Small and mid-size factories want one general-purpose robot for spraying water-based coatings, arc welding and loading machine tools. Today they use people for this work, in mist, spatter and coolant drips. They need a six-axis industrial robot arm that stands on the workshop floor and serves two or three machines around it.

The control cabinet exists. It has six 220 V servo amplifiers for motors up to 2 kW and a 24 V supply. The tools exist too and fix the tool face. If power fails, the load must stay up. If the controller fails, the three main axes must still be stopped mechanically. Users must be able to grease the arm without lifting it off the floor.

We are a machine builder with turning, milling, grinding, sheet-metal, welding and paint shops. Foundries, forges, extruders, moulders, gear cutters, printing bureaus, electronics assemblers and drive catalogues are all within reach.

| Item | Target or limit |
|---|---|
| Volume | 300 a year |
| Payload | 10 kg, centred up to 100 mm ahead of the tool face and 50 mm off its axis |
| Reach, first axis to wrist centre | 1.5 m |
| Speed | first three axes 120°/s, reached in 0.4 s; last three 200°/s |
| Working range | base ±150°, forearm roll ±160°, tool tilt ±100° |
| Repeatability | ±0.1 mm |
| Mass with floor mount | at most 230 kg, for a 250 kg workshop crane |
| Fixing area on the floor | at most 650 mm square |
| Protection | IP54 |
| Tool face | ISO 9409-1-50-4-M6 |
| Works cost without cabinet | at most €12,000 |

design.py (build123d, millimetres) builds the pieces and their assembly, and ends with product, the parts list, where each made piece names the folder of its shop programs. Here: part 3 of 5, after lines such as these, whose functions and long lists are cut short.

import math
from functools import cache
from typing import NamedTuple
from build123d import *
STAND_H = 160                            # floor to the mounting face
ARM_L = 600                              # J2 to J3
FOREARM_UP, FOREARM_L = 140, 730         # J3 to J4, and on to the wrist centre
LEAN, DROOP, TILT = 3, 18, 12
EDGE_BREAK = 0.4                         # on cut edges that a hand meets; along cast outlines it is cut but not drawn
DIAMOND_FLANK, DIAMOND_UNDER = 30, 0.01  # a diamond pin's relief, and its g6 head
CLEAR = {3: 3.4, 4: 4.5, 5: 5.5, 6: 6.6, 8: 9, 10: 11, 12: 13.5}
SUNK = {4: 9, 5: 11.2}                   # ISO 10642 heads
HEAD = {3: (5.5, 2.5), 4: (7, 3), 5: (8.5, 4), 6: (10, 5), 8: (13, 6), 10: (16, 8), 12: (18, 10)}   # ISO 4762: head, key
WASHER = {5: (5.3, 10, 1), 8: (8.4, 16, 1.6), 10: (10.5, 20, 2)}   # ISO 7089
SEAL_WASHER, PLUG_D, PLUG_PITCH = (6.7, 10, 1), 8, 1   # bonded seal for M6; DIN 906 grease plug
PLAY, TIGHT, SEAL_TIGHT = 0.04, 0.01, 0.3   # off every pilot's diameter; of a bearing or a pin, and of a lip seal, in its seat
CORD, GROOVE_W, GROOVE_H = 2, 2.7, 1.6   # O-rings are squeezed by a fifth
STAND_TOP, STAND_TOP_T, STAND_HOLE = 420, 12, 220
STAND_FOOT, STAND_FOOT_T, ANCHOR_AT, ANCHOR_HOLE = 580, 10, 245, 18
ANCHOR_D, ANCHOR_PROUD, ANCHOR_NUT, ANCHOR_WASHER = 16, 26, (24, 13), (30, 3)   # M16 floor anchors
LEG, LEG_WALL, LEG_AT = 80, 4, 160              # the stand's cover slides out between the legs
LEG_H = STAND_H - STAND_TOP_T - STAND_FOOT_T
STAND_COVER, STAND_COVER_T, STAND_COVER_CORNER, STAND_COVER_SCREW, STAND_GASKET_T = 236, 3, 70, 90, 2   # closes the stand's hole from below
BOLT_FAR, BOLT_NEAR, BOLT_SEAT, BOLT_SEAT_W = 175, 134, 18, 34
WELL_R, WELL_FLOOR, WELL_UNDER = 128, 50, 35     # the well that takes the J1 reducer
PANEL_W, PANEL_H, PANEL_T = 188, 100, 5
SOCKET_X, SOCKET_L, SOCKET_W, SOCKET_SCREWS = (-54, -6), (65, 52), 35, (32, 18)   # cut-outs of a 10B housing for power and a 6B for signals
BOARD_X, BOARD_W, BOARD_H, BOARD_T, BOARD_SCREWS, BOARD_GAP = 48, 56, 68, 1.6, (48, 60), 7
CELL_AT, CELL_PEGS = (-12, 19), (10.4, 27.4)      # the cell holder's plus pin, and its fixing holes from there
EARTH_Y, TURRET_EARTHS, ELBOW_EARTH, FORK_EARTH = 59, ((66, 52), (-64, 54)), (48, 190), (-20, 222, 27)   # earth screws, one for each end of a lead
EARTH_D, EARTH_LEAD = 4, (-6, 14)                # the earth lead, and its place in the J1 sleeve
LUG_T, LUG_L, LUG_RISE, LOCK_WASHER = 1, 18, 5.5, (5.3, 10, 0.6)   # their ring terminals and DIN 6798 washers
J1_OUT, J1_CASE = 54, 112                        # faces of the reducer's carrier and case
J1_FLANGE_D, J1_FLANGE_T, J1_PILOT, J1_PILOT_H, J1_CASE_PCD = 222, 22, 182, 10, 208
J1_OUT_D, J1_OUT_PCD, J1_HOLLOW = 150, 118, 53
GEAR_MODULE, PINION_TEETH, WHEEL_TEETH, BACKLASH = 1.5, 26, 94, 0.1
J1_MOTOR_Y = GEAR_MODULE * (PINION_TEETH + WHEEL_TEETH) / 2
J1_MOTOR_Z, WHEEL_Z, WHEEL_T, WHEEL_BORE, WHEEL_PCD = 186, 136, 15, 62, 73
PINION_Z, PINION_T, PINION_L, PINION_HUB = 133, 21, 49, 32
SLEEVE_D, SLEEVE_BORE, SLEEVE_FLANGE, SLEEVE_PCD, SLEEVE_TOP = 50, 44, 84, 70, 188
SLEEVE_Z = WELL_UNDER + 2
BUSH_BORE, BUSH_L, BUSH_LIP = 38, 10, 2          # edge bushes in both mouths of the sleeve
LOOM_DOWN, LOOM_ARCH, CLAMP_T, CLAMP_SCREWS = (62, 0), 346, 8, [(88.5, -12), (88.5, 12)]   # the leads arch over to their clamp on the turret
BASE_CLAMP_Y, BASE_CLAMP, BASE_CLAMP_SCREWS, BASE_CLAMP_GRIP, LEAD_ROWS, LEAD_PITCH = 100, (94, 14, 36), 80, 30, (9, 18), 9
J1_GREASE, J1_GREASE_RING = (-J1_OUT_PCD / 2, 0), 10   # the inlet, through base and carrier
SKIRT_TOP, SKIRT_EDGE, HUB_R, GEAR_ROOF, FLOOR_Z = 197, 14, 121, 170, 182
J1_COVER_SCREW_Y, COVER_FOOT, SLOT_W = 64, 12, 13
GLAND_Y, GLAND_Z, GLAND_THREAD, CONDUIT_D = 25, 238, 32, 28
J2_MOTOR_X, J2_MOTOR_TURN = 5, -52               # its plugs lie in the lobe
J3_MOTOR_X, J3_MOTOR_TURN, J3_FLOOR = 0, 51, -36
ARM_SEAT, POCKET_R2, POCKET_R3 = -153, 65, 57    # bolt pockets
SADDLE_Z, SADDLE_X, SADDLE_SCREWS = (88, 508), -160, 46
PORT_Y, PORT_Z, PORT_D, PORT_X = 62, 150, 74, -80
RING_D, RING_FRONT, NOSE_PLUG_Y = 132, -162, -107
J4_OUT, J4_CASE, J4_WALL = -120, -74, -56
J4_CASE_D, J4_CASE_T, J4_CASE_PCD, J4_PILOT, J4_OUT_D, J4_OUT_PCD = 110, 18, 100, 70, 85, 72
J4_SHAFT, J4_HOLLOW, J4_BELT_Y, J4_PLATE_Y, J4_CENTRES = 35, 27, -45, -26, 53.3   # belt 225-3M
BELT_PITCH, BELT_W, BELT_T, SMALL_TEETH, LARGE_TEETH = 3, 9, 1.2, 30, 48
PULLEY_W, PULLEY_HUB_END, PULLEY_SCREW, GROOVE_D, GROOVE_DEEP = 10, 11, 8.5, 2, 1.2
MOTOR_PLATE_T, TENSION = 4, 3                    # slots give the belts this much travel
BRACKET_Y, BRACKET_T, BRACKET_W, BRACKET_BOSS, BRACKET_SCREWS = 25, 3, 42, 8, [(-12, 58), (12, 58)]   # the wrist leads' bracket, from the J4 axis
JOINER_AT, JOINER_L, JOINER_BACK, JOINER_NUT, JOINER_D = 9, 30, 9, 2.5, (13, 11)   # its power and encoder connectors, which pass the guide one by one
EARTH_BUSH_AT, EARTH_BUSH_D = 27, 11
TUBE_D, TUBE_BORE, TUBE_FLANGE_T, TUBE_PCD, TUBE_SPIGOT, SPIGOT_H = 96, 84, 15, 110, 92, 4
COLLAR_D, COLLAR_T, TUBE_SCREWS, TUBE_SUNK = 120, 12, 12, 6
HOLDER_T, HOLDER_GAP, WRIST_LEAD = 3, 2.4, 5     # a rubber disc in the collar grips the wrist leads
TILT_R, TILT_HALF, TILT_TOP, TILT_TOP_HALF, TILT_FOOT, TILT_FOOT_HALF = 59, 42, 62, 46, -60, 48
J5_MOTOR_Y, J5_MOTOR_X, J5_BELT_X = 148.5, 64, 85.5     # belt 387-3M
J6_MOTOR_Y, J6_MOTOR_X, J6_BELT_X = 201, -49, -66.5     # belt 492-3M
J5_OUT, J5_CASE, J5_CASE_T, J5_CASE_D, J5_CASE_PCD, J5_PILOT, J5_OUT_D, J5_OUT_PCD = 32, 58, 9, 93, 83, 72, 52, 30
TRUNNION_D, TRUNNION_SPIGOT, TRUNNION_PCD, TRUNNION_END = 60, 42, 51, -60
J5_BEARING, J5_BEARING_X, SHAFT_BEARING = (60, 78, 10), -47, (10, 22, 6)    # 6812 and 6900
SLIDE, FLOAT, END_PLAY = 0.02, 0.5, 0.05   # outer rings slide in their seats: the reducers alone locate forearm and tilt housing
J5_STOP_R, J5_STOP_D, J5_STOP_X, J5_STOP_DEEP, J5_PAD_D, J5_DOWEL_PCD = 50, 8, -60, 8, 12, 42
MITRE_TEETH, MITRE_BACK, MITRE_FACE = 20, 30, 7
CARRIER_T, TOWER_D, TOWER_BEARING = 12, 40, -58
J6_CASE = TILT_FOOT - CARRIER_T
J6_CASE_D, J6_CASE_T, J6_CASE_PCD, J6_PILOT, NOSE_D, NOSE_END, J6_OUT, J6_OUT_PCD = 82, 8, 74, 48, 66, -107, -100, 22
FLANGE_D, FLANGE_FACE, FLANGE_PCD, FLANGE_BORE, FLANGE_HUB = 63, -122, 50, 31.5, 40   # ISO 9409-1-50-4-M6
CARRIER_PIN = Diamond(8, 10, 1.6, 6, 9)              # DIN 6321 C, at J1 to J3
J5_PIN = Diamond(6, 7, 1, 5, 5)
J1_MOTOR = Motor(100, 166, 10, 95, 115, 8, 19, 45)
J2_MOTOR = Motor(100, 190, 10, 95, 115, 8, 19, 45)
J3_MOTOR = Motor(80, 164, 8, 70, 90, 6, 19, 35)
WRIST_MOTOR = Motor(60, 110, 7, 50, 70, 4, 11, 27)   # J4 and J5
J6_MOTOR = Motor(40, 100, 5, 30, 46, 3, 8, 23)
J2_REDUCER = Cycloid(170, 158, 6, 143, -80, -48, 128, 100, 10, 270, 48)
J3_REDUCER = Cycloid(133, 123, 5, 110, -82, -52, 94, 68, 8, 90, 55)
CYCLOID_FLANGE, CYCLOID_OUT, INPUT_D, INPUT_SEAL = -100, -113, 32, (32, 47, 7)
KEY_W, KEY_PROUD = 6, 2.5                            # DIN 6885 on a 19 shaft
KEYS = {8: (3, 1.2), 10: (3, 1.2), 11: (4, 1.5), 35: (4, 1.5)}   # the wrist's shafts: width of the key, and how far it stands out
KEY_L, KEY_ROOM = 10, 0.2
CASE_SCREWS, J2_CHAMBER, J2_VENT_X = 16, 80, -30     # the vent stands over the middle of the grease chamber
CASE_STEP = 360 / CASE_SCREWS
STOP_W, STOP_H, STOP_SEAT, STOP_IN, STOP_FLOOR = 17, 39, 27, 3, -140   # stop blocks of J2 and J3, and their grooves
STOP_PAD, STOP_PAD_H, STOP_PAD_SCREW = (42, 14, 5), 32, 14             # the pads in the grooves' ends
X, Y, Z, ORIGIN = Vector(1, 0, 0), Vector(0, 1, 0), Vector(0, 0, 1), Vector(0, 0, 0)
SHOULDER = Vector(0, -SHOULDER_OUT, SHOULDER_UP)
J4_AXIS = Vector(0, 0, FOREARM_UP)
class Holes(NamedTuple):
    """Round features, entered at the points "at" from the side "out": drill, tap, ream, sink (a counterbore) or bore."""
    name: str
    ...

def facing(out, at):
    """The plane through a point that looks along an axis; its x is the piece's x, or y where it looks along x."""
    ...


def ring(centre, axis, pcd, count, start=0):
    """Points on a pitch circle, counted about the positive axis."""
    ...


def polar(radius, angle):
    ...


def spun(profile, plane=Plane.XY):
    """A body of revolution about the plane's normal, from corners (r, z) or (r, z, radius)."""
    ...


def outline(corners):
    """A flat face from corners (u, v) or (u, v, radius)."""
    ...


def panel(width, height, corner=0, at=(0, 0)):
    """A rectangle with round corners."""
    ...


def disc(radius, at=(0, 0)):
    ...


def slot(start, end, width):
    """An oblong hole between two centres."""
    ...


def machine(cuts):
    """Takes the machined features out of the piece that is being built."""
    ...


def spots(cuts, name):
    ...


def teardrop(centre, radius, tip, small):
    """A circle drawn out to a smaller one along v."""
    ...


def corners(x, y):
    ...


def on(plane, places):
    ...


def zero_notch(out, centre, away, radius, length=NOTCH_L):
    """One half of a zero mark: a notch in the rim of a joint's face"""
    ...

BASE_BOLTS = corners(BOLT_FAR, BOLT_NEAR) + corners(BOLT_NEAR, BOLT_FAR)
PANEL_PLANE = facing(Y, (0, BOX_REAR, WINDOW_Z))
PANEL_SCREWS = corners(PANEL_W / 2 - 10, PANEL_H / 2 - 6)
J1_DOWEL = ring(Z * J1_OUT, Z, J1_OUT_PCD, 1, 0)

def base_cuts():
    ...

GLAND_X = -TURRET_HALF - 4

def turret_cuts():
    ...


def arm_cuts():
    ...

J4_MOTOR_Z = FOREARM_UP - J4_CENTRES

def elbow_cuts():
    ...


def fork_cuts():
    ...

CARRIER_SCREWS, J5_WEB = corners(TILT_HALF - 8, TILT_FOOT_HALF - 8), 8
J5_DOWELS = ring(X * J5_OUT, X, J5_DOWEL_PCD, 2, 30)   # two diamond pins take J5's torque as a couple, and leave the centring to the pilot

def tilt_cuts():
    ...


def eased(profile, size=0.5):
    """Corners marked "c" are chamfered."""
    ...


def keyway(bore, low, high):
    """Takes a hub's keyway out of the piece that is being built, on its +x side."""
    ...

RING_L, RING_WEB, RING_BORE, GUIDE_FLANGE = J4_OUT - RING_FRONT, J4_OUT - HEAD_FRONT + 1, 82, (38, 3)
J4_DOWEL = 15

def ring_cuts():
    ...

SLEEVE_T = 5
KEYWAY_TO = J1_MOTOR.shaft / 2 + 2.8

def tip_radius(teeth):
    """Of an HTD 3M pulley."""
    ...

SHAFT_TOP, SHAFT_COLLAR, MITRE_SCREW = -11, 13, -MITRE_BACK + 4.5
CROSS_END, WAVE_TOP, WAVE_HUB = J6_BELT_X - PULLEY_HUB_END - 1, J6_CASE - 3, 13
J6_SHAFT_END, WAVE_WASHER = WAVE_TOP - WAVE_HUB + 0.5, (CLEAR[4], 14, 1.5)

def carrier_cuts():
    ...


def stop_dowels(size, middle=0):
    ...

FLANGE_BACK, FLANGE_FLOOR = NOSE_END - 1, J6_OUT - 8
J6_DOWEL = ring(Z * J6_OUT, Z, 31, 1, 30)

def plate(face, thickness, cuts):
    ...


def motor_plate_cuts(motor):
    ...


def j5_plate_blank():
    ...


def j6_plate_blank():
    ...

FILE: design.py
def make_j5_motor_plate():
    return plate(j5_plate_blank(), MOTOR_PLATE_T, motor_plate_cuts(WRIST_MOTOR))


def make_j6_motor_plate():
    return plate(j6_plate_blank(), MOTOR_PLATE_T, motor_plate_cuts(J6_MOTOR))


def panel_blank():
    with BuildSketch() as sketch:
        RectangleRounded(PANEL_W, PANEL_H, 5)
        for x, length in zip(SOCKET_X, SOCKET_L):
            with Locations((x, 0)):
                RectangleRounded(SOCKET_W, length, 2, mode=Mode.SUBTRACT)
        with Locations(*PANEL_SCREWS):
            Circle(CLEAR[5] / 2, mode=Mode.SUBTRACT)
    return sketch.sketch


SOCKET_HOLES = [(x + u, v) for x, length in zip(SOCKET_X, SOCKET_L) for u, v in corners(SOCKET_SCREWS[0] / 2, (length + SOCKET_SCREWS[1]) / 2)]
BOARD_HOLES = corners(BOARD_SCREWS[0] / 2, BOARD_SCREWS[1] / 2)


def panel_cuts():
    top = Plane.XY.offset(PANEL_T)
    return [Holes("socket screws", "tap", on(top, SOCKET_HOLES), Z, 4, PANEL_T, through=True),
            Holes("standoffs", "drill", on(top, [(BOARD_X + u, v) for u, v in BOARD_HOLES]), Z, 4.2, PANEL_T, through=True)]


def make_connector_plate():
    return plate(panel_blank(), PANEL_T, panel_cuts())


def make_battery_board():
    """Keeps the six encoders' turn counts while the cabinet is off"""
    with BuildPart() as board:
        with BuildSketch():
            Rectangle(BOARD_W, BOARD_H)
            with Locations(*BOARD_HOLES, *((CELL_AT[0], CELL_AT[1] - peg) for peg in CELL_PEGS)):
                Circle(1.6, mode=Mode.SUBTRACT)
        extrude(amount=BOARD_T)
    return board.part


def holder_places():
    """Where the power and encoder leads of J5 and J6, and the earth lead, pass the collar: x and z."""
    leads = [(x + side * (mouth.Z + 18 + 9 * kind), -side * mouth.X)
             for motor, x, side in ((WRIST_MOTOR, J5_MOTOR_X, -1), (J6_MOTOR, J6_MOTOR_X, 1)) for kind, (mouth, _) in enumerate(plug_places(motor))]
    return [*leads, (FORK_EARTH[0], FORK_EARTH[2] - LUG_L - 14)]


def holder_blank():
    """Each wrist lead is pushed in through a slit"""
    with BuildSketch() as sketch:
        Circle(TUBE_SPIGOT / 2 - 0.3)
        for (x, z), d in zip(holder_places(), [WRIST_LEAD] * 4 + [EARTH_D]):
            with Locations((x, -z)):
                Circle(d / 2, mode=Mode.SUBTRACT)
                with Locations((0, math.copysign(22, -z))):
                    Rectangle(1.5, 44, mode=Mode.SUBTRACT)
    return sketch.sketch


JOINERS = [(side * JOINER_AT, row * JOINER_AT) for row in (1, -1) for side in (-1, 1)]   # J5 above J6, power beside encoder


def bracket_blank():
    """Holds the wrist leads' sockets and the earth lead, under the elbow's lid"""
    top, bottom = BRACKET_SCREWS[0][1] + 7, -JOINER_AT - 11
    with BuildSketch() as sketch:
        add(panel(BRACKET_W, top - bottom, 4, (0, (top + bottom) / 2)))
        for at, d in zip(JOINERS, JOINER_D * 2):
            add(disc((d + 1) / 2 + 0.1, at), mode=Mode.SUBTRACT)
        add(disc(EARTH_BUSH_D / 2 + 0.1, (0, EARTH_BUSH_AT)), mode=Mode.SUBTRACT)
        with Locations(*BRACKET_SCREWS):
            Circle(CLEAR[4] / 2, mode=Mode.SUBTRACT)
    return sketch.sketch


def make_lead_bracket():
    return plate(bracket_blank(), BRACKET_T, [])


def make_lead_holder():
    return plate(holder_blank(), HOLDER_T, [])


def stand_top_blank():
    with BuildSketch() as sketch:
        RectangleRounded(STAND_TOP, STAND_TOP, 3)
        Circle(STAND_HOLE / 2, mode=Mode.SUBTRACT)
    return sketch.sketch


def leg_vents(thickness):
    """They let the air out of the legs as these are welded shut, and take the clamping screws on the mill"""
    return Holes("vents", "drill", on(Plane.XY.offset(thickness), corners(LEG_AT, LEG_AT)), Z, CLEAR[6], thickness, through=True)


def stand_top_cuts():
    return [Holes("bolts", "tap", on(Plane.XY.offset(STAND_TOP_T), BASE_BOLTS), Z, 12, STAND_TOP_T, through=True), leg_vents(STAND_TOP_T),
            Holes("cover screws", "tap", on(Plane.XY, corners(STAND_COVER_SCREW, STAND_COVER_SCREW)), -Z, 5, 7)]   # blind, so that the base stays closed


def make_stand_top():
    with BuildPart() as top:
        extrude(stand_top_blank(), amount=STAND_TOP_T)
        chamfer(top.faces().filter_by(Plane.XY).edges(), EDGE_BREAK)
        machine(stand_top_cuts())
    return top.part


def stand_foot_blank():
    with BuildSketch() as sketch:
        RectangleRounded(STAND_FOOT, STAND_FOOT, 5)
        with Locations(*corners(ANCHOR_AT, ANCHOR_AT)):
            Circle(ANCHOR_HOLE / 2, mode=Mode.SUBTRACT)
    return sketch.sketch


def make_stand_foot():
    with BuildPart() as foot_plate:
        extrude(stand_foot_blank(), amount=STAND_FOOT_T)
        chamfer(foot_plate.faces().sort_by(Axis.Z)[-1].outer_wire().edges(), EDGE_BREAK)
        machine([leg_vents(STAND_FOOT_T)])
    return foot_plate.part


def stand_cover_blank(hole=0):
    """The cover under the stand's top, or with a hole its gasket."""
    with BuildSketch() as sketch:
        RectangleRounded(STAND_COVER, STAND_COVER, STAND_COVER_CORNER)
        if hole:
            Circle(hole / 2, mode=Mode.SUBTRACT)
        with Locations(*corners(STAND_COVER_SCREW, STAND_COVER_SCREW)):
            Circle(CLEAR[5] / 2, mode=Mode.SUBTRACT)
    return sketch.sketch


def make_stand_cover():
    """Keeps spray and dust out of the base, and comes off for greasing J1"""
    return plate(stand_cover_blank(), STAND_COVER_T, [])


def make_stand_gasket():
    return plate(stand_cover_blank(STAND_HOLE), STAND_GASKET_T, [])


def make_stand_leg():
    with BuildPart() as leg:
        with BuildSketch():
            RectangleRounded(LEG, LEG, 2 * LEG_WALL)
            RectangleRounded(LEG - 2 * LEG_WALL, LEG - 2 * LEG_WALL, LEG_WALL, mode=Mode.SUBTRACT)
        extrude(amount=LEG_H)
    return leg.part


# ================================================================ bought units
def plug_places(motor):
    """Where the power and the encoder lead leave a motor, and which way."""
    if motor.frame > 60:
        out = motor.frame / 2 + (20 if motor.frame > 80 else 13)
        return [(Vector(out, y, 0.66 * motor.length), -Z) for y in (7, -8)]
    return [(Vector(motor.frame / 2 + 4, y, 0.35 * motor.length), Z) for y in (4, -4)]   # rearward: they pass the fork's windows ahead of the motor


def rotor_profile(motor, gap):
    """Shaft, magnet drum, brake disc and encoder disc; with a gap, the room that they turn in."""
    f, n, r = motor.frame, motor.length, motor.shaft / 2 + 1.5
    corners = [(r + gap / 10, -3 - 1 * (not gap))]
    for size, start, end in ((0.24, 0.12, 0.55), (0.33, 0.66, 0.69), (0.22, 0.88, 0.9)):
        corners += [(r + gap / 10, start * n - gap), (size * f + gap, start * n - gap), (size * f + gap, end * n + gap), (r + gap / 10, end * n + gap)]
    return [*corners[:-1], (0, 0.9 * n + gap)]


@cache
def make_motor(motor):
    """Flange on z = 0, body above it, plugs toward +x."""
    f, body, notch = motor.frame, 0.8 * motor.length, HEAD[motor.screw][0] + 1.5
    with BuildPart() as case:
        with BuildSketch():
            RectangleRounded(f, f, f / 14)
            with PolarLocations(motor.pcd / 2, 4, 45):
                Circle(CLEAR[motor.screw] / 2, mode=Mode.SUBTRACT)
        extrude(amount=motor.flange)
        with BuildSketch(Plane.XY.offset(motor.flange)):
            Rectangle(f, f)
            for a in (45, 135, 225, 315):
                add(slot(polar(motor.pcd / 2, a), polar(f, a), notch + 2), mode=Mode.SUBTRACT)
        extrude(amount=body - motor.flange)
        add(spun(eased([(0, -3), ((motor.pilot - PLAY) / 2, -3, "c"), ((motor.pilot - PLAY) / 2, 0), (0, 0)])))
        add(spun([(0, body), (0.29 * f + 1, body), (0.29 * f, motor.length, 3), (0, motor.length)]))   # encoder cap
        for mouth, way in plug_places(motor):   # keyed sockets with their right-angle plugs
            long, wide = (18, 13) if f > 60 else (16, 7.5)
            with Locations((f / 2, mouth.Y - way.Y * wide / 2, mouth.Z - way.Z * long / 2)):
                Box(mouth.X - f / 2 + (6 if f > 60 else 3.5), wide, long, align=(Align.MIN, Align.CENTER, Align.CENTER))
        add(spun([(0, -3), *rotor_profile(motor, 0.5)]), mode=Mode.SUBTRACT)
    return case.part


def shaft_key(shaft, plane, start, end):
    """Adds the key that a bought shaft comes with; the shaft lies along the plane's y."""
    wide, proud = KEYS[shaft]
    extrude(plane.offset(shaft / 2 - 2) * slot((0, start + wide / 2), (0, end - wide / 2), wide - 0.03), amount=2 + proud)


@cache
def make_rotor(motor):
    r = motor.shaft / 2 - 0.01
    with BuildPart() as rotor:
        add(spun(eased([(0, -motor.reach), (r, -motor.reach, "c"), (r, -4), *rotor_profile(motor, 0)])))
        if motor.frame > 60:
            extrude(Plane.YZ * slot((0, 6 - motor.reach), (0, -10), KEY_W - 0.03), amount=r + KEY_PROUD)
            machine(rotor_cuts(motor))
        else:
            shaft_key(motor.shaft, Plane.YZ, 1 - motor.reach, -6)
    return rotor.part


def rotor_cuts(motor):
    return [Holes("end", "tap", [Z * -motor.reach], -Z, 6, 17)] if motor.frame > 60 else []


def seal_groove(plane, bore):
    """Takes a face seal's groove out of the piece that is being built."""
    inner, outer = (bore + CORD - GROOVE_W) / 2, (bore + CORD + GROOVE_W) / 2
    add(spun([(inner, 0), (outer, 0), (outer, -GROOVE_H), (inner, -GROOVE_H)], plane), mode=Mode.SUBTRACT)


J1_RINGS = (188, 86)   # O-rings of case and carrier


def j1_carrier_cuts():
    return [Holes("screws", "tap", ring(Z * J1_OUT, Z, J1_OUT_PCD, 8, 22.5), -Z, 10, 20), Holes("dowel", "sink", J1_DOWEL, -Z, CARRIER_PIN.head + SLIDE, CARRIER_PIN.high + 1),
            Holes("grease way", "drill", [Vector(*J1_GREASE, J1_OUT)], -Z, 6, J1_CASE + J1_PILOT_H - J1_OUT, through=True)]


def j1_input_cuts():
    return [Holes("screws", "tap", ring(Z * WHEEL_Z, Z, WHEEL_PCD, 6), Z, 5, 12, through=True)]


def make_j1_reducer():
    """Hollow cycloidal reducer, size 50C: case, carrier and centre shaft."""
    low, bore, pilot = J1_CASE - J1_FLANGE_T, J1_OUT_D / 2 + 0.5, (J1_PILOT - PLAY) / 2
    top, out = J1_CASE + J1_PILOT_H, (J1_OUT_D - PLAY) / 2
    with BuildPart() as case:
        add(spun(eased([(bore, J1_OUT + 10), (pilot, J1_OUT + 10, "c"), (pilot, low), (J1_FLANGE_D / 2, low, "c"), (J1_FLANGE_D / 2, J1_CASE, "c"), (pilot, J1_CASE), (pilot, top, "c"),
                        (bore, top), (bore, top - 18), (bore - 24, top - 18), (bore - 24, J1_OUT + 28), (bore, J1_OUT + 28)], 1)))
        machine([Holes("screws", "drill", ring(Z * low, Z, J1_CASE_PCD, 8, 22.5), -Z, CLEAR[8], J1_FLANGE_T)])
        seal_groove(Plane.XY.offset(J1_CASE), J1_RINGS[0])
    with BuildPart() as carrier:
        add(spun(eased([(J1_HOLLOW / 2, J1_OUT), (out, J1_OUT, "c"), (out, J1_OUT + 27.9), (bore - 24.1, J1_OUT + 27.9), (bore - 24.1, top - 17.9), (out, top - 17.9), (out, top),
                        (33.05, top), (33.05, J1_OUT + 40.1), (37.05, J1_OUT + 40.1), (37.05, J1_OUT + 30), (J1_HOLLOW / 2, J1_OUT + 30)])))
        machine(j1_carrier_cuts())
        seal_groove(facing(-Z, Z * J1_OUT), J1_RINGS[1])
        seal_groove(facing(-Z, (*J1_GREASE, J1_OUT)), J1_GREASE_RING)
    with BuildPart() as centre:
        add(spun(eased([(J1_HOLLOW / 2, J1_OUT + 30.1), (37, J1_OUT + 30.1), (37, J1_OUT + 40), (33, J1_OUT + 40), (33, WHEEL_Z - 12), (42, WHEEL_Z - 12), (42, WHEEL_Z), ((WHEEL_BORE - PLAY) / 2, WHEEL_Z),
                        ((WHEEL_BORE - PLAY) / 2, WHEEL_Z + 6, "c"), (J1_HOLLOW / 2, WHEEL_Z + 6)])))
        machine(j1_input_cuts())
    return case.part, carrier.part, centre.part


def cycloid_rings(size):
    return size.pilot + 2, size.out_pcd - 2 * size.out_screw - 6


def cycloid_carrier_cuts(size):
    face = X * CYCLOID_OUT
    return [Holes("screws", "tap", ring(face, X, size.out_pcd, 8, 22.5), -X, size.out_screw, 2 * size.out_screw),
            Holes("dowel", "sink", ring(face, X, size.out_pcd, 1), -X, CARRIER_PIN.head + SLIDE, CARRIER_PIN.high + 1)]


INPUT_GRIP = 36   # of the axial screw, ahead of the motor's shaft


def make_cycloid(size, motor, motor_x):
    """Solid cycloidal reducer along x: case, carrier, and the input gear that is sold with it."""
    bore, pilot, out, waist = size.out_d / 2 + 0.5, (size.pilot - PLAY) / 2, (size.out_d - PLAY) / 2, size.out_d / 2 - 16
    first, last = CYCLOID_OUT + 28, size.rear - 14
    with BuildPart() as case:
        add(spun(eased([(bore, CYCLOID_FLANGE), (size.outer / 2, CYCLOID_FLANGE, "c"), (size.outer / 2, size.seat, "c"), (pilot, size.seat), (pilot, size.rear, "c"),
                        (bore, size.rear), (bore, last), (waist, last), (waist, first), (bore, first)]), Plane.YZ))
        machine([Holes("screws", "drill", ring(X * CYCLOID_FLANGE, X, size.case_pcd, CASE_SCREWS), -X, CLEAR[size.case_screw], size.seat - CYCLOID_FLANGE),
                 Holes("pin holes", "sink", on(Plane.YZ.offset(CYCLOID_FLANGE), stop_dowels(size, size.stop_at)), -X, 8.05, 11)])   # 8 D9, so that both dowels go in
        seal_groove(Plane.YZ.offset(size.seat), cycloid_rings(size)[0])
    with BuildPart() as carrier:
        add(spun(eased([(11, CYCLOID_OUT), (out, CYCLOID_OUT, "c"), (out, first - 0.1), (waist - 0.1, first - 0.1), (waist - 0.1, last + 0.1), (out, last + 0.1), (out, size.rear),
                        (INPUT_D / 2 + 1, size.rear), (INPUT_D / 2 + 1, -80), (11, -80)]), Plane.YZ))
        machine(cycloid_carrier_cuts(size))
        seal_groove(facing(-X, X * CYCLOID_OUT), cycloid_rings(size)[1])
    tip, mouth = motor_x - motor.reach, motor_x - 4
    with BuildPart() as gear:
        add(spun(eased([(5.5, CYCLOID_FLANGE - 4), (10.5, CYCLOID_FLANGE - 4, "c"), (10.5, -78), (INPUT_D / 2, -78, "c"), (INPUT_D / 2, mouth, "c"), (motor.shaft / 2, mouth, "c"),
                        (motor.shaft / 2, tip - 1), (CLEAR[6] / 2, tip - 1), (CLEAR[6] / 2, tip - INPUT_GRIP), (5.5, tip - INPUT_GRIP)]), Plane.YZ))
        extrude(Plane.YZ.offset(tip - 1) * panel(KEYWAY_TO, KEY_W, 0, (KEYWAY_TO / 2, 0)), amount=mouth - tip + 1, mode=Mode.SUBTRACT)
    return case.part, carrier.part, gear.part


def j4_output_cuts():
    return [Holes("screws", "tap", ring(Y * J4_OUT, Y, J4_OUT_PCD, 12), -Y, 4, 11), Holes("dowel", "sink", ring(Y * J4_OUT, Y, J4_OUT_PCD, 1, J4_DOWEL), -Y, 5.02, 7)]


def make_j4_reducer():
    """Hollow strain-wave reducer, size 25, with its crossed-roller bearing, along y."""
    axis, front, r = facing(Y, ORIGIN), J4_CASE - J4_CASE_T, J4_SHAFT / 2 - 0.01
    out, pilot, end = (J4_OUT_D - PLAY) / 2, (J4_PILOT - PLAY) / 2, J4_BELT_Y + PULLEY_HUB_END
    with BuildPart() as case:
        add(spun(eased([(out - 4, front), (J4_CASE_D / 2, front, "c"), (J4_CASE_D / 2, J4_CASE, "c"), (pilot, J4_CASE), (pilot, J4_CASE + 10, "c"), (r + 0.05, J4_CASE + 10),
                        (r + 0.05, J4_CASE - 2), (out - 1, J4_CASE - 2), (out - 1, front + 6), (out - 4, front + 6)]), axis))
        machine([Holes("screws", "drill", ring(Y * front, Y, J4_CASE_PCD, 8, 22.5), -Y, CLEAR[4], J4_CASE_T)])
    with BuildPart() as output:
        add(spun(eased([(J4_HOLLOW / 2, J4_OUT), (out, J4_OUT, "c"), (out, front - 0.5), (out - 4.05, front - 0.5), (out - 4.05, front + 6.05), (out - 1.05, front + 6.05), (out - 1.05, J4_CASE - 2.05),
                        (31, J4_CASE - 2.05), (31, J4_OUT + 12), (r + 0.05, J4_OUT + 12), (r + 0.05, J4_OUT + 3), (J4_HOLLOW / 2, J4_OUT + 3)]), axis))
        machine(j4_output_cuts())
    with BuildPart() as wave:
        add(spun(eased([(J4_HOLLOW / 2, J4_OUT + 3.1), (r, J4_OUT + 3.1), (r, J4_OUT + 13), (30.5, J4_OUT + 13), (30.5, J4_OUT + 24), (r, J4_OUT + 24), (r, end, "c"), (J4_HOLLOW / 2, end)]), axis))
        shaft_key(J4_SHAFT, Plane(ORIGIN, x_dir=-Z, z_dir=X), J4_BELT_Y - PULLEY_W / 2, end - 0.5)
    return case.part, output.part, wave.part


def j5_output_cuts():
    return [Holes("screws", "tap", ring(X * J5_OUT, X, J5_OUT_PCD, 6), -X, 5, 9.5, through=True), Holes("dowels", "sink", J5_DOWELS, -X, J5_PIN.head + SLIDE, J5_PIN.high + 1)]

def make_j5_reducer():
    """Strain-wave reducer, size 20, with crossed-roller bearing and input shaft, along x."""
    pilot, out, r, back = (J5_PILOT - PLAY) / 2, (J5_OUT_D - PLAY) / 2, WRIST_MOTOR.shaft / 2 - 0.01, J5_CASE + J5_CASE_T
    end = J5_BELT_X + PULLEY_W / 2 + 1
    with BuildPart() as case:
        add(spun(eased([(out + 0.05, J5_OUT + 3), (pilot, J5_OUT + 3, "c"), (pilot, J5_CASE), (J5_CASE_D / 2, J5_CASE, "c"), (J5_CASE_D / 2, back, "c"), (30, back), (30, back + 6, "c"),
                        (r + 0.05, back + 6), (r + 0.05, back - 2), (out + 3.05, back - 2), (out + 3.05, J5_OUT + 7), (out + 0.05, J5_OUT + 7)]), Plane.YZ))
        machine([Holes("screws", "drill", ring(X * back, X, J5_CASE_PCD, 8, 22.5), X, CLEAR[5], J5_CASE_T)])
    with BuildPart() as output:
        add(spun(eased([(0, J5_OUT), (out, J5_OUT, "c"), (out, J5_OUT + 7.05), (out + 3, J5_OUT + 7.05), (out + 3, back - 2.05), (out - 1, back - 2.05), (out - 1, J5_OUT + 13), (0, J5_OUT + 13)]), Plane.YZ))
        machine(j5_output_cuts())
    with BuildPart() as wave:
        add(spun(eased([(0, back - 12), (out - 1.5, back - 12), (out - 1.5, back - 2.1), (r, back - 2.1), (r, end, "c"), (0, end)]), Plane.YZ))
        shaft_key(WRIST_MOTOR.shaft, Plane(ORIGIN, x_dir=Z, z_dir=Y), J5_BELT_X - PULLEY_HUB_END, end - 1)
    return case.part, output.part, wave.part


def j6_output_cuts():
    return [Holes("screws", "tap", ring(Z * J6_OUT, Z, J6_OUT_PCD, 6), -Z, 4, 9, through=True), Holes("dowel", "sink", J6_DOWEL, -Z, 5.02, 8)]


def make_j6_reducer():
    """Strain-wave reducer, size 17, with its crossed-roller bearing, along z; its case is the painted nose of the wrist."""
    nose, under, pilot, out = NOSE_D / 2, J6_CASE - J6_CASE_T, (J6_PILOT - PLAY) / 2, FLANGE_HUB / 2 + 4
    with BuildPart() as case:
        add(spun(eased([(out + 0.05, NOSE_END), (nose, NOSE_END, "c"), (nose, NOSE_END + 8), (nose - 0.6, NOSE_END + 8.5), (nose, NOSE_END + 9), (nose, under), (J6_CASE_D / 2, under, "c"), (J6_CASE_D / 2, J6_CASE, "c"),
                        (pilot, J6_CASE), (pilot, J6_CASE + 5, "c"), (pilot - 3, J6_CASE + 5), (pilot - 3, J6_CASE - 2), (out + 3.05, J6_CASE - 2), (out + 3.05, NOSE_END + 5), (out + 0.05, NOSE_END + 5)])))
        machine([Holes("screws", "drill", ring(Z * under, Z, J6_CASE_PCD, 6, 30), -Z, CLEAR[4], J6_CASE_T),
                 Holes("the bearing's own screws", "sink", ring(Z * NOSE_END, Z, NOSE_D - 4, 16, 180 / 16), -Z, 5, 3), zero_notch(-Z, Z * NOSE_END, -X, FLANGE_D / 2)])
    with BuildPart() as output:
        add(spun([(0, J6_OUT), (FLANGE_HUB / 2, J6_OUT), (FLANGE_HUB / 2, NOSE_END), (out, NOSE_END), (out, NOSE_END + 5.05), (out + 3, NOSE_END + 5.05), (out + 3, J6_CASE - 2.05),
                  (pilot - 3, J6_CASE - 2.05), (pilot - 3, J6_OUT + 11), (8, J6_OUT + 11), (8, J6_OUT + 5), (0, J6_OUT + 5)]))
        machine(j6_output_cuts())
    with BuildPart() as wave:
        r, low = SHAFT_BEARING[0] / 2, WAVE_TOP - WAVE_HUB
        add(spun(eased([(r, low), (pilot - 3.1, low, "c"), (pilot - 3.1, WAVE_TOP - 2), (9, WAVE_TOP - 2), (9, WAVE_TOP), (r, WAVE_TOP, "c")])))
        keyway(SHAFT_BEARING[0], low, WAVE_TOP)
    return case.part, output.part, wave.part


PULLEY_HUB_R, MITRE_HUB_R = {SMALL_TEETH: 12, LARGE_TEETH: 24}, 12.5


def pulley_cuts(bore, teeth=SMALL_TEETH):
    """The key takes the torque; the set screw bears on the key."""
    return [Holes("set screw", "tap", [Vector(PULLEY_HUB_R[teeth], 0, PULLEY_SCREW)], X, 3, PULLEY_HUB_R[teeth] - bore / 2 - 1, through=True)]


def make_pulley(bore, teeth=SMALL_TEETH, flanged=True):
    """Keyed HTD 3M pulley; z = 0 is the belt's middle, the hub is above. Its tooth gaps are drawn round"""
    r, w, hub = tip_radius(teeth), PULLEY_W / 2, PULLEY_HUB_R[teeth]
    rim = [(r + 2, -w - 1), (r + 2, -w), (r, -w), (r, w), (r + 2, w), (r + 2, w + 1)] if flanged else [(r, -w - 1), (r, w + 1)]
    with BuildPart() as pulley:
        add(spun([(bore / 2, -w - 1), *rim, (hub, w + 1), (hub, PULLEY_HUB_END), (bore / 2, PULLEY_HUB_END)]))
        with PolarLocations(r - GROOVE_DEEP + GROOVE_D / 2, teeth):
            Cylinder(GROOVE_D / 2, PULLEY_W if flanged else PULLEY_W + 2, mode=Mode.SUBTRACT)
        keyway(bore, -w - 1, PULLEY_HUB_END)
        machine(pulley_cuts(bore, teeth))
    return pulley.part


def make_belt(first, second, centres):
    """Round a pulley on the origin and one along +y; its teeth are left off"""
    a, b = tip_radius(first) + 0.02, tip_radius(second) + 0.02
    with BuildPart() as belt:
        with BuildSketch():
            add(teardrop(0, a + BELT_T, centres, b + BELT_T))
            add(teardrop(0, a, centres, b), mode=Mode.SUBTRACT)
        extrude(amount=BELT_W / 2, both=True)
    return belt.part


def mitre_cuts():
    return [Holes("set screw", "tap", [Vector(MITRE_HUB_R, 0, MITRE_SCREW)], X, 4, MITRE_HUB_R - 4, through=True)]


def make_mitre_gear():
    """Straight mitre gear, greased for life; the apex of its cones is the origin, and a tooth lies on +x."""
    m, cone = GEAR_MODULE, GEAR_MODULE * MITRE_TEETH / math.sqrt(2)
    along, up = Vector(1, 0, -1).normalized(), Vector(1, 0, 1).normalized()
    toe = 1 - MITRE_FACE / cone
    heel = along * cone - up * 1.25 * m
    flank = [(-1.7 * m, 0.92 * m), (-0.6 * m, 0.88 * m), (0, 0.74 * m), (0.5 * m, 0.54 * m), (m, 0.27 * m)]   # height over the pitch cone, half thickness
    section = [along * cone + up * h + Y * w for h, w in (*flank, *((h, -w) for h, w in flank[::-1]))]
    tooth = Solid.make_loft([Wire.make_polygon([p * k for p in section]) for k in (0.995, toe + 0.005)], ruled=True)
    r = SHAFT_BEARING[0] / 2 + 0.01
    with BuildPart() as gear:
        add(spun([(r, -MITRE_BACK), (MITRE_HUB_R, -MITRE_BACK), (MITRE_HUB_R, heel.Z - 1.2), (heel.X, heel.Z), (heel.X * toe, heel.Z * toe), (heel.X * toe - 1, heel.Z * toe - 1), (r, heel.Z * toe - 1)]))
        with PolarLocations(0, MITRE_TEETH):
            add(tooth)
        keyway(SHAFT_BEARING[0], -MITRE_BACK, 0)
        machine(mitre_cuts())
    return gear.part


def make_bearing(bore, outer, width):
    """Inner ring, and outer ring with its balls; they run in the inner ring's groove, which keeps the sliding ring in place."""
    split, side = bore / 2 + (outer - bore) / 6, 0.3 * width
    def raceway(r, side):
        return [(r, 0), (r, side), (r - 1, side), (r - 1, width - side), (r, width - side), (r, width)]
    return spun([(bore / 2, width), (bore / 2, 0), *raceway(split, side)]), spun([(outer / 2, width), (outer / 2, 0), *raceway(split + 0.05, side + 0.05)])


def make_washer(bore, outer, thickness):
    with BuildPart() as washer:
        with BuildSketch():
            Circle(outer / 2)
            Circle(bore / 2, mode=Mode.SUBTRACT)
        extrude(amount=thickness)
    return washer.part


def make_lip_seal(bore, outer, width):
    rim = (outer + SEAL_TIGHT) / 2
    with BuildPart() as seal:
        add(spun([(rim, 0), (rim, width), (rim - 1.5, width), (rim - 1.5, 1.5), (bore / 2 + 2, 1.5), (bore / 2 + 2, width - 2), (bore / 2 - 0.4, width - 3), (bore / 2 + 0.8, 0)]))
    return seal.part


def make_o_ring(bore):
    with BuildPart() as o_ring:
        Torus((bore + CORD) / 2, CORD / 2)
    return o_ring.part


def make_fitting():
    """Conduit fitting; its thread points to -z."""
    with BuildPart() as fitting:
        with BuildSketch():
            RegularPolygon(19, 6, major_radius=False)
        extrude(amount=6)
        add(spun([(0, -11), (GLAND_THREAD / 2, -11), (GLAND_THREAD / 2, 0), (18, 0), (18, 24, 3), (0, 24)]))
        add(spun([(0, -11), (12.5, -11), (12.5, 4), (CONDUIT_D / 2 + 0.3, 4), (CONDUIT_D / 2 + 0.3, 24), (0, 24)]), mode=Mode.SUBTRACT)
    return fitting.part


LOOM_R, LOOM_LEADS = 8, 8   # the earth lead and seven leads of 5, round the J3 power lead


def make_insert():
    """Grips and seals the nine leads in a conduit fitting."""
    with BuildPart() as insert:
        with BuildSketch():
            Circle(12.5)
            Circle(3.6, mode=Mode.SUBTRACT)
            for k in range(LOOM_LEADS):
                add(disc((WRIST_LEAD if k else EARTH_D) / 2 + 0.1, polar(LOOM_R, 360 * k / LOOM_LEADS)), mode=Mode.SUBTRACT)
        extrude(amount=8)
    return insert.part


def make_loom_clamp():
    """A slit clamp with a rubber insert, which grips each lead where it comes down from its arch; drawn as one solid"""
    with BuildPart() as clamp:
        with BuildSketch():
            add(disc(21, LOOM_DOWN))
            add(panel(22, 34, 3, (CLAMP_SCREWS[0][0] - 7.5, 0)))
            for d, u, v in all_leads():
                add(disc(d / 2, (LOOM_DOWN[0] - u, v)), mode=Mode.SUBTRACT)
            with Locations(*CLAMP_SCREWS):
                Circle(CLEAR[4] / 2, mode=Mode.SUBTRACT)
        extrude(amount=CLAMP_T)
    return clamp.part


def make_base_clamp():
    """A split block under the well, which grips the power leads in one row and the encoder leads in another; drawn as one solid"""
    (wide, long, high), places = BASE_CLAMP, spots(base_cuts(), "clamp screws")
    with BuildPart() as clamp:
        extrude(Plane.XY.offset(WELL_UNDER + 4 - high) * panel(wide, long, 2, (0, BASE_CLAMP_Y)), amount=high)
        machine([*(Holes("lead", "drill", [base_clamp_place(lead) + Y * long / 2], Y, lead[0], long) for lead in all_leads()),
                 Holes("screws", "drill", places, Z, CLEAR[5], high),
                 Holes("seats", "sink", [p - Z * high for p in places], -Z, HEAD[5][0] + 1, high - BASE_CLAMP_GRIP)])
    return clamp.part


def make_edge_bush():
    """Lines a mouth of the J1 sleeve; its shank points to -z."""
    r, outer = BUSH_BORE / 2, SLEEVE_BORE / 2 + 0.04
    with BuildPart() as bush:
        add(spun([(r + 1, -BUSH_L), (outer, -BUSH_L), (outer, 0), (SLEEVE_D / 2 - 0.5, 0), (SLEEVE_D / 2 - 0.5, BUSH_LIP), (r, BUSH_LIP, 4), (r, 3 - BUSH_L)]))
    return bush.part


SADDLE_T = 1.5


def make_saddle():
    r = CONDUIT_D / 2 + 0.5
    with BuildPart() as saddle:
        with BuildSketch(Plane.XZ):
            add(slot((0, -r), (0, r), 2 * (r + SADDLE_T)))
            Rectangle(SADDLE_SCREWS + 12, 2 * SADDLE_T)
            add(slot((0, -r), (0, r), 2 * r), mode=Mode.SUBTRACT)
            Rectangle(100, 100, align=(Align.CENTER, Align.MAX), mode=Mode.SUBTRACT)
        extrude(amount=6, both=True)
        with GridLocations(SADDLE_SCREWS, 0, 2, 1):
            Cylinder(CLEAR[6] / 2, 4, mode=Mode.SUBTRACT)
    return saddle.part


def make_anchor():
    """What stands above the floor of a wedge anchor, with its washer and nut."""
    (across, high), (washer, thick) = ANCHOR_NUT, ANCHOR_WASHER
    with BuildPart() as anchor:
        add(spun(eased([(0, -STAND_FOOT_T), (ANCHOR_D / 2, -STAND_FOOT_T), (ANCHOR_D / 2, ANCHOR_PROUD, "c"), (0, ANCHOR_PROUD)], 1.5)))
        extrude(disc(washer / 2), amount=thick)
        extrude(Plane.XY.offset(thick) * hexagon(across), amount=high)
    return anchor.part


def make_earth_lug():
    """Ring terminal; its barrel points along +y."""
    with BuildPart() as lug:
        with BuildSketch():
            Circle(5)
            Rectangle(4, 10, align=(Align.CENTER, Align.MIN))
            Circle(2.65, mode=Mode.SUBTRACT)
        extrude(amount=LUG_T)
        extrude(panel(4, LUG_T, 0, (0, 9.5)), amount=LUG_RISE)
        extrude(facing(Y, (0, 9, LUG_RISE)) * disc(2.75), amount=LUG_L - 9)
    return lug.part


def make_joiner(d):
    """A wrist lead's push-pull plug, mated with its panel socket, which comes through the bracket from behind; the plug points to +z."""
    r, back = d / 2, -BRACKET_T
    with BuildPart() as joiner:
        add(spun([(0, back - JOINER_BACK), (r, back - JOINER_BACK), (r, back - 2), (r + 2, back - 2), (r + 2, back), (r + 0.5, back), (r + 0.5, 2 * JOINER_NUT), (r, 2 * JOINER_NUT),
                  (r, JOINER_L - 8), (r - 2, JOINER_L), (0, JOINER_L)]))
    return joiner.part


def joiner_thread(d, male):
    return [{"male": male, "d": d + 1, "pitch": 0.5, "from": [0, 0, 0], "to": [0, 0, (1 + male) * JOINER_NUT]}]


def make_earth_bush():
    """A strain-relief bush, which closes round the earth lead and snaps into the bracket."""
    r, bore = EARTH_BUSH_D / 2, EARTH_D / 2
    with BuildPart() as bush:
        add(spun([(bore, 2), (r + 1.5, 2), (r + 1.5, 0), (r, 0), (r, -BRACKET_T), (r + 0.5, -BRACKET_T), (r - 1, -BRACKET_T - 4), (bore, -BRACKET_T - 4)]))
    return bush.part


SOCKET_FLANGE, SOCKET_H, HOOD_H, SOCKET_BACK, SOCKET_WALL = 4, 27, 58, 30, 4


def socket_body(length):
    return panel(SOCKET_W + 2 * SOCKET_WALL, length + 2 * SOCKET_WALL, 4)


def make_socket(length):
    """Heavy-duty bulkhead connector; behind the plate are its insert and the frame that the leads are tied to."""
    with BuildPart() as socket:
        with BuildSketch():
            add(socket_body(length + 20))
            with GridLocations(SOCKET_SCREWS[0], length + SOCKET_SCREWS[1], 2, 2):
                Circle(CLEAR[4] / 2, mode=Mode.SUBTRACT)
        extrude(amount=SOCKET_FLANGE)
        extrude(socket_body(length), amount=SOCKET_H)
        extrude(Plane.XY.offset(SOCKET_H - 14) * panel(46, 42, 3, (0, length / 2 - 16)), amount=10)   # locking lever
        extrude(panel(SOCKET_W - 1, length - 1, 2), amount=-SOCKET_BACK)
    return socket.part


def make_hood(length):
    """A cabinet cable's plug, with its gland."""
    with BuildPart() as hood:
        extrude(socket_body(length), amount=HOOD_H - 16)
        extrude(hood.faces().sort_by(Axis.Z)[-1], amount=16, taper=12)
        extrude(Plane.XY.offset(HOOD_H) * hexagon(30), amount=6)
        add(spun([(0, HOOD_H), (14, HOOD_H), (14, HOOD_H + 26, 5), (0, HOOD_H + 26)]))
    return hood.part


def hexagon(across):
    return outline([polar(across / math.sqrt(3), a) for a in range(0, 360, 60)])


def make_screw(standard, d, length):
    """Its origin is under the head (on top, if countersunk or headless), and its shank points to -z."""
    r, (head, key) = d / 2, HEAD[d]
    top, shape = {"ISO4762": (d, [(r, 0), (head / 2, 0), (head / 2, 0.9 * d), (head / 2 - 0.1 * d, d)]),
                  "ISO10642": (0, [(r, r - SUNK.get(d, 0) / 2), (SUNK.get(d, 0) / 2, 0)]),
                  "ISO4026": (0, [(r, 0)]), "DIN906": (0, [(r, 0)])}[standard]
    with BuildPart() as screw:
        add(spun([(0, -length), (r - 0.4, -length), (r, 0.4 - length), *shape, (0, top)]))
        extrude(Plane.XY.offset(top) * hexagon(key if standard == "ISO4762" else d / 2), amount=-0.45 * d, mode=Mode.SUBTRACT)
    return screw.part


def make_key():
    """DIN 6885 A, along +y from its end."""
    wide = KEYS[SHAFT_BEARING[0]][0]
    with BuildPart() as key:
        extrude(slot((0, wide / 2), (0, KEY_L - wide / 2), wide), amount=wide)
    return key.part


def make_dowel(d, length):
    with BuildPart() as dowel:
        add(spun(eased([(0, 0), (d / 2, 0, "c"), (d / 2, length, "c"), (0, length)], d / 10)))
    return dowel.part


def make_diamond_pin(size):
    """A locating pin that stands on z = 0. Its head is relieved to two lands at +y and -y: it clocks a piece that a pilot centres, and leaves it free along x, toward that pilot."""
    r, land, shank = (size.head - DIAMOND_UNDER) / 2, size.land / 2, (size.shank + TIGHT) / 2
    wide = land + r * math.tan(math.radians(DIAMOND_FLANK))
    with BuildPart() as pin:
        add(spun(eased([(0, 0), (r, 0), (r, size.high, "c"), (0, size.high)], size.head / 10)))
        extrude(outline([(wide, 0), (land, r), (-land, r), (-wide, 0), (-land, -r), (land, -r)]), amount=size.high, mode=Mode.INTERSECT)
        add(spun(eased([(0, -size.deep), (shank, -size.deep, "c"), (shank, 0), (0, 0)], size.shank / 10)))
    return pin.part


# ================================================================ where the links stand
FOOT_AT = Pos(0, 0, STAND_H)
ARM_AT = FOOT_AT * Pos(SHOULDER) * Rot(LEAN, 0, 0)
ELBOW_AT = ARM_AT * Pos(0, 0, ARM_L) * Rot(DROOP - LEAN, 0, 0)
FOREARM_AT = ELBOW_AT * Pos(J4_AXIS)
WRIST_AT = FOREARM_AT * Pos(0, -FOREARM_L, 0)
TILT_AT = WRIST_AT * Rot(TILT, 0, 0)


def placed(link, at, z, x=None):
    """A piece on a link, with its origin, its z and its x."""
    return link * (Plane(at, x_dir=x, z_dir=z) if x else facing(z, at)).location


def point(place, at=ORIGIN):
    return (place * Pos(at)).position


def way(place, direction=Z):
    return point(place, direction) - place.position


def turned(angle):
    return Vector(0, *polar(1, angle))


J2_AT = FOOT_AT * Pos(SHOULDER)
J1_MOTOR_AT = placed(FOOT_AT, (0, J1_MOTOR_Y, J1_MOTOR_Z), Z)
J1_ROTOR_AT = J1_MOTOR_AT * Rot(0, 0, -90)
J2_MOTOR_AT, J2_ROTOR_AT = placed(J2_AT, X * J2_MOTOR_X, X, turned(J2_MOTOR_TURN)), placed(J2_AT, X * J2_MOTOR_X, X)
J3_MOTOR_AT, J3_ROTOR_AT = placed(ELBOW_AT, X * J3_MOTOR_X, X, turned(J3_MOTOR_TURN)), placed(ELBOW_AT, X * J3_MOTOR_X, X)
J4_MOTOR_AT = placed(ELBOW_AT, (0, J4_PLATE_Y + MOTOR_PLATE_T, J4_MOTOR_Z), Y, -X)
J5_MOTOR_AT = placed(WRIST_AT, (J5_MOTOR_X, J5_MOTOR_Y, 0), -X, Z)
J6_MOTOR_AT = placed(WRIST_AT, (J6_MOTOR_X, J6_MOTOR_Y, 0), X, -Z)
J4_PULLEY_AT = placed(FOREARM_AT, Y * J4_BELT_Y, Y)
PULLEYS_AT = [placed(ELBOW_AT, (0, J4_BELT_Y, J4_MOTOR_Z), Y, -X), placed(WRIST_AT, (J5_BELT_X, J5_MOTOR_Y, 0), -X, Z), placed(WRIST_AT, X * J5_BELT_X, -X)]
TRUNNION_AT = placed(TILT_AT, ORIGIN, X)
CROSS_AT = placed(TILT_AT, ORIGIN, X, turned(-90 + 180 / MITRE_TEETH))
J6_PULLEYS_AT = [placed(WRIST_AT, (J6_BELT_X, J6_MOTOR_Y, 0), X, -Z), CROSS_AT * Pos(0, 0, J6_BELT_X) * Rot(180, 0, 0)]
RING_AT, TUBE_AT = placed(FOREARM_AT, Y * J4_OUT, -Y), placed(FOREARM_AT, Y * RING_FRONT, -Y)
PANEL_AT = FOOT_AT * PANEL_PLANE.location
BOARD_AT = PANEL_AT * Pos(BOARD_X, 0, -BOARD_GAP) * Rot(0, 180, 0)
SIDES_AT = [WRIST_AT, WRIST_AT * Rot(0, 180, 0)]
FITTINGS_AT = [placed(FOOT_AT, (GLAND_X, GLAND_Y, GLAND_Z), -X), placed(ELBOW_AT, (PORT_X, PORT_Y, PORT_Z), -X)]


LUGS_AT = [placed(FOOT_AT, (0, EARTH_Y, SLEEVE_Z), -Z, -X), placed(FOOT_AT, (*TURRET_EARTHS[0], FLOOR_Z), Z, -X), FOOT_AT * Pos(*TURRET_EARTHS[1], FLOOR_Z),
           *(placed(ELBOW_AT, (side * ELBOW_EARTH[0], J4_WALL, ELBOW_EARTH[1]), Y) for side in (-1, 1)), placed(WRIST_AT, FORK_EARTH, Y)]
BRACKET_AT = placed(FOREARM_AT, Y * BRACKET_Y, -Y)
J3_AT = ARM_AT * Pos(0, 0, ARM_L)
INPUT_SEATS = [placed(link, X * (x - motor.reach - INPUT_GRIP), -X) for link, x, motor in ((J2_AT, J2_MOTOR_X, J2_MOTOR), (ELBOW_AT, J3_MOTOR_X, J3_MOTOR))]


PAINTED = " painted"   # heads that are sprayed with the forearm


class Screws(NamedTuple):
    size: str
    body: str
    places: list

    @property
    def length(self):
        return int(self.size.split()[1].split("x")[1])


@cache
def screw_sets():
    """Every set of screws: its size, the body that carries it, and where each head bears. Cap screws are class 12.9; all go in with thread locker."""
    def into(size, body, link, cuts, name, grip, keep=lambda k: True):
        holes = next(c for c in cuts if c.name == name)
        return Screws(size, body, [placed(link, p + holes.out * grip, holes.out) for k, p in enumerate(holes.at) if keep(k)])
    cap = lambda d, length: f"ISO4762 M{d}x{length}"
    base, turret, arm, elbow, fork, tilt = base_cuts(), turret_cuts(), arm_cuts(), elbow_cuts(), fork_cuts(), tilt_cuts()
    on_motor = lambda size, body, at, motor: Screws(size, body, [at * Pos(p) for p in ring(Z * motor.flange, Z, motor.pcd, 4, 45)])
    on_key = lambda size, body, at, shaft, z, length: Screws(size, body, [placed(at, (shaft / 2 + KEYS[shaft][1] + length, 0, z), X)])
    on_stop = lambda size: lambda k: abs(k * CASE_STEP - size.stop_at) <= CASE_STEP
    off_stop = lambda size: lambda k: not on_stop(size)(k)
    j2_flange, j3_flange = J2_REDUCER.seat - CYCLOID_FLANGE, J3_REDUCER.seat - CYCLOID_FLANGE
    return {
        "stand": Screws(cap(12, 30), "frame", [FOOT_AT * Pos(x, y, BOLT_SEAT) for x, y in BASE_BOLTS]),
        "stand cover": into(cap(5, 10), "frame", FOOT_AT * Pos(0, 0, -STAND_TOP_T), stand_top_cuts(), "cover screws", STAND_GASKET_T + STAND_COVER_T),
        "J1 carrier": into(cap(10, 35), "frame", FOOT_AT, j1_carrier_cuts(), "screws", J1_OUT - SLEEVE_Z),
        "sleeve": into(cap(5, 12), "frame", FOOT_AT, base, "sleeve screws", SLEEVE_T),
        "J1 inlet": into("DIN906 M8x8", "frame", FOOT_AT, base, "J1 inlet", 0),
        "base clamp": into(cap(5, 40), "frame", FOOT_AT, base, "clamp screws", BASE_CLAMP_GRIP),
        "earth": into(cap(5, 8), "frame", FOOT_AT, base, "earth screw", LUG_T + LOCK_WASHER[2]),
        "turret earth": into(cap(5, 8), "turret", FOOT_AT, turret, "earth screw", LUG_T + LOCK_WASHER[2]),
        "elbow earth": into(cap(5, 8), "elbow", ELBOW_AT, elbow, "earth screw", LUG_T + LOCK_WASHER[2]),
        "forearm earth": into(cap(5, 8), "forearm", WRIST_AT, fork, "earth screw", LUG_T + LOCK_WASHER[2]),
        "panel": into(cap(5, 10), "frame", FOOT_AT, base, "panel screws", PANEL_T),
        "sockets": into(cap(4, 8), "frame", PANEL_AT, panel_cuts(), "socket screws", SOCKET_FLANGE),
        "board": Screws(cap(3, 6), "frame", [BOARD_AT * Pos(x, y, BOARD_T) for x, y in BOARD_HOLES]),
        "J1 case": into(cap(8, 35), "turret", FOOT_AT, turret, "J1 case screws", J1_FLANGE_T),
        "J1 wheel": into(cap(5, 25), "J1 centre gear", FOOT_AT, j1_input_cuts(), "screws", WHEEL_T),
        "J1 pinion": Screws(cap(6, 25), "J1 rotor", [placed(FOOT_AT, (0, J1_MOTOR_Y, PINION_Z - 3), -Z)]),
        "J1 motor": on_motor(cap(8, 20), "turret", J1_MOTOR_AT, J1_MOTOR),
        "J1 grease": into("DIN906 M8x8", "turret", FOOT_AT, turret, "J1 grease", 0),
        "loom clamp": into(cap(4, 16), "turret", FOOT_AT, turret, "loom clamp", CLAMP_T),
        "J1 cover": into(cap(5, 20), "turret", FOOT_AT, turret, "J1 cover screws", COVER_FOOT),
        "J2 case": into(cap(6, 30), "turret", FOOT_AT, turret, "J2 case screws", j2_flange, off_stop(J2_REDUCER)),
        "J2 stop": into(cap(6, 60), "turret", FOOT_AT, turret, "J2 case screws", j2_flange + STOP_SEAT, on_stop(J2_REDUCER)),
        "J2 motor": on_motor(cap(8, 20), "turret", J2_MOTOR_AT, J2_MOTOR),
        "J2 input": Screws(cap(6, 50), "J2 rotor", [INPUT_SEATS[0] * Pos(0, 0, SEAL_WASHER[2])]),
        "J2 grease": into("DIN906 M8x8", "turret", FOOT_AT, turret, "J2 grease", 1),
        "J2 cover": into(cap(5, 20), "turret", FOOT_AT, turret, "J2 cover screws", COVER_FOOT),
        "J2 carrier": into(cap(10, 55), "lower arm", ARM_AT, cycloid_carrier_cuts(J2_REDUCER), "screws", CYCLOID_OUT - ARM_SEAT + WASHER[10][2]),
        "J3 carrier": into(cap(8, 55), "lower arm", J3_AT, cycloid_carrier_cuts(J3_REDUCER), "screws", CYCLOID_OUT - ARM_SEAT + WASHER[8][2]),
        "J2 inlet": into("DIN906 M8x8", "lower arm", ARM_AT, arm, "J2 grease", 0),
        "J3 inlet": into("DIN906 M8x8", "lower arm", ARM_AT, arm, "J3 grease", 0),
        "saddles": into(cap(6, 12), "lower arm", ARM_AT, arm, "saddle screws", SADDLE_T),
        "J2 pads": into("ISO10642 M4x40", "lower arm", ARM_AT, arm, "J2 pad screws", STOP_PAD_H),
        "J3 pads": into("ISO10642 M4x40", "lower arm", ARM_AT, arm, "J3 pad screws", STOP_PAD_H),
        "J3 case": into(cap(5, 30), "elbow", ELBOW_AT, elbow, "J3 case screws", j3_flange, off_stop(J3_REDUCER)),
        "J3 stop": into(cap(5, 55), "elbow", ELBOW_AT, elbow, "J3 case screws", j3_flange + STOP_SEAT, on_stop(J3_REDUCER)),
        "J3 motor": on_motor(cap(6, 20), "elbow", J3_MOTOR_AT, J3_MOTOR),
        "J3 input": Screws(cap(6, 50), "J3 rotor", [INPUT_SEATS[1] * Pos(0, 0, SEAL_WASHER[2])]),
        "J3 grease": into("DIN906 M8x8", "elbow", ELBOW_AT, elbow, "J3 grease", 1),
        "J3 cover": into(cap(5, 20), "elbow", ELBOW_AT, elbow, "J3 cover screws", COVER_FOOT),
        "J4 case": into(cap(4, 30), "elbow", ELBOW_AT, elbow, "J4 case screws", J4_CASE_T),
        "J4 motor": on_motor(cap(4, 12), "elbow", J4_MOTOR_AT, WRIST_MOTOR),
        "J4 plate": into(cap(4, 12), "elbow", ELBOW_AT, elbow, "J4 plate screws", MOTOR_PLATE_T),
        "J4 motor pulley": on_key("ISO4026 M3x5", "J4 rotor", PULLEYS_AT[0], WRIST_MOTOR.shaft, PULLEY_SCREW, 5),
        "J4 pulley": on_key("ISO4026 M3x5", "J4 input", J4_PULLEY_AT, J4_SHAFT, PULLEY_SCREW, 5),
        "J4 grease": into("DIN906 M8x8", "elbow", ELBOW_AT, elbow, "J4 grease", 1),
        "bracket": into(cap(4, 12), "elbow", ELBOW_AT, elbow, "bracket screws", BRACKET_T),
        "lid": into(cap(4, 16), "elbow", ELBOW_AT, elbow, "lid screws", 8),
        "J4 output": into(cap(4, 25), "forearm", FOREARM_AT, j4_output_cuts(), "screws", RING_WEB),
        "tube": into(cap(6, 25) + PAINTED, "forearm", RING_AT, ring_cuts(), "tube screws", TUBE_FLANGE_T - TUBE_SUNK),
        "collar": into(cap(5, 20) + PAINTED, "forearm", WRIST_AT, fork, "collar screws", COLLAR_T),
        "vent": into("ISO10642 M5x8", "forearm", WRIST_AT, fork, "vent plug", 0),
        "J5 case": into(cap(5, 20), "forearm", WRIST_AT, fork, "J5 case screws", J5_CASE_T),
        "J5 stop": into(cap(J5_STOP_D, 25), "forearm", WRIST_AT, fork, "stop screw", 0),
        "J5 motor": on_motor(cap(4, 12), "forearm", J5_MOTOR_AT, WRIST_MOTOR),
        "J5 plate": into(cap(4, 12), "forearm", WRIST_AT, fork, "J5 plate screws", MOTOR_PLATE_T),
        "J5 motor pulley": on_key("ISO4026 M3x5", "J5 rotor", PULLEYS_AT[1], WRIST_MOTOR.shaft, PULLEY_SCREW, 5),
        "J5 pulley": on_key("ISO4026 M3x5", "J5 input", PULLEYS_AT[2], WRIST_MOTOR.shaft, PULLEY_SCREW, 5),
        "J6 motor": on_motor(cap(3, 10), "forearm", J6_MOTOR_AT, J6_MOTOR),
        "J6 plate": into(cap(4, 12), "forearm", WRIST_AT, fork, "J6 plate screws", MOTOR_PLATE_T),
        "J6 motor pulley": on_key("ISO4026 M3x5", "J6 rotor", J6_PULLEYS_AT[0], J6_MOTOR.shaft, PULLEY_SCREW, 5),
        "J6 pulley": on_key("ISO4026 M3x5", "J6 cross shaft", J6_PULLEYS_AT[1], SHAFT_BEARING[0], PULLEY_SCREW, 5),
        "J5 side": into(cap(4, 12), "forearm", WRIST_AT, fork, "J5 side screws", 4),
        "J6 side": into(cap(4, 12), "forearm", WRIST_AT, fork, "J6 side screws", 4),
        "J5 output": into(cap(5, 16), "tilt", TILT_AT, j5_output_cuts(), "screws", J5_WEB + WASHER[5][2]),
        "trunnion": into("ISO10642 M4x25", "tilt", TILT_AT, tilt, "trunnion screws", -TILT_HALF - TRUNNION_END),
        "J6 carrier": into(cap(5, 16), "tilt", TILT_AT, tilt, "carrier screws", CARRIER_T - 6),
        "J6 case": into(cap(4, 16), "tilt", TILT_AT, carrier_cuts(), "case screws", J6_CASE_T),
        "wrist grease": into("DIN906 M8x8", "tilt", TILT_AT, tilt, "wrist grease", 0),
        "cross gear": on_key("ISO4026 M4x6", "J6 cross shaft", CROSS_AT, SHAFT_BEARING[0], MITRE_SCREW, 6),
        "J6 gear": on_key("ISO4026 M4x6", "J6 input", TILT_AT, SHAFT_BEARING[0], MITRE_SCREW, 6),
        "J6 wave": Screws(cap(4, 8), "J6 input", [placed(TILT_AT, Z * (WAVE_TOP - WAVE_HUB - WAVE_WASHER[2]), -Z)]),
        "flange": into(cap(4, 16), "flange", TILT_AT, j6_output_cuts(), "screws", J6_OUT - FLANGE_FLOOR),
    }


def screw_name(size):
    if size.endswith(PAINTED):
        return "Painted screw " + size.split()[1]
    return "Grease plug" if size.startswith("DIN906") else {"ISO4762": "Screw", "ISO10642": "Countersunk screw", "ISO4026": "Set screw"}[size.split()[0]] + " " + size.split()[1]


def screws(size):
    """All copies of one size, set by set."""
    standard, thread = size.split()[:2]
    screw = make_screw(standard, *map(int, thread[1:].split("x")))
    return [place * screw for group in screw_sets().values() if group.size == size for place in group.places]


def screw_copies(name):
    """The names of one set's copies."""
    sets = screw_sets()
    size, before = sets[name].size, list(sets)[:list(sets).index(name)]
    first = sum(len(sets[other].places) for other in before if sets[other].size == size)
    return [f"{screw_name(size)}-{first + k + 1}" for k in range(len(sets[name].places))]
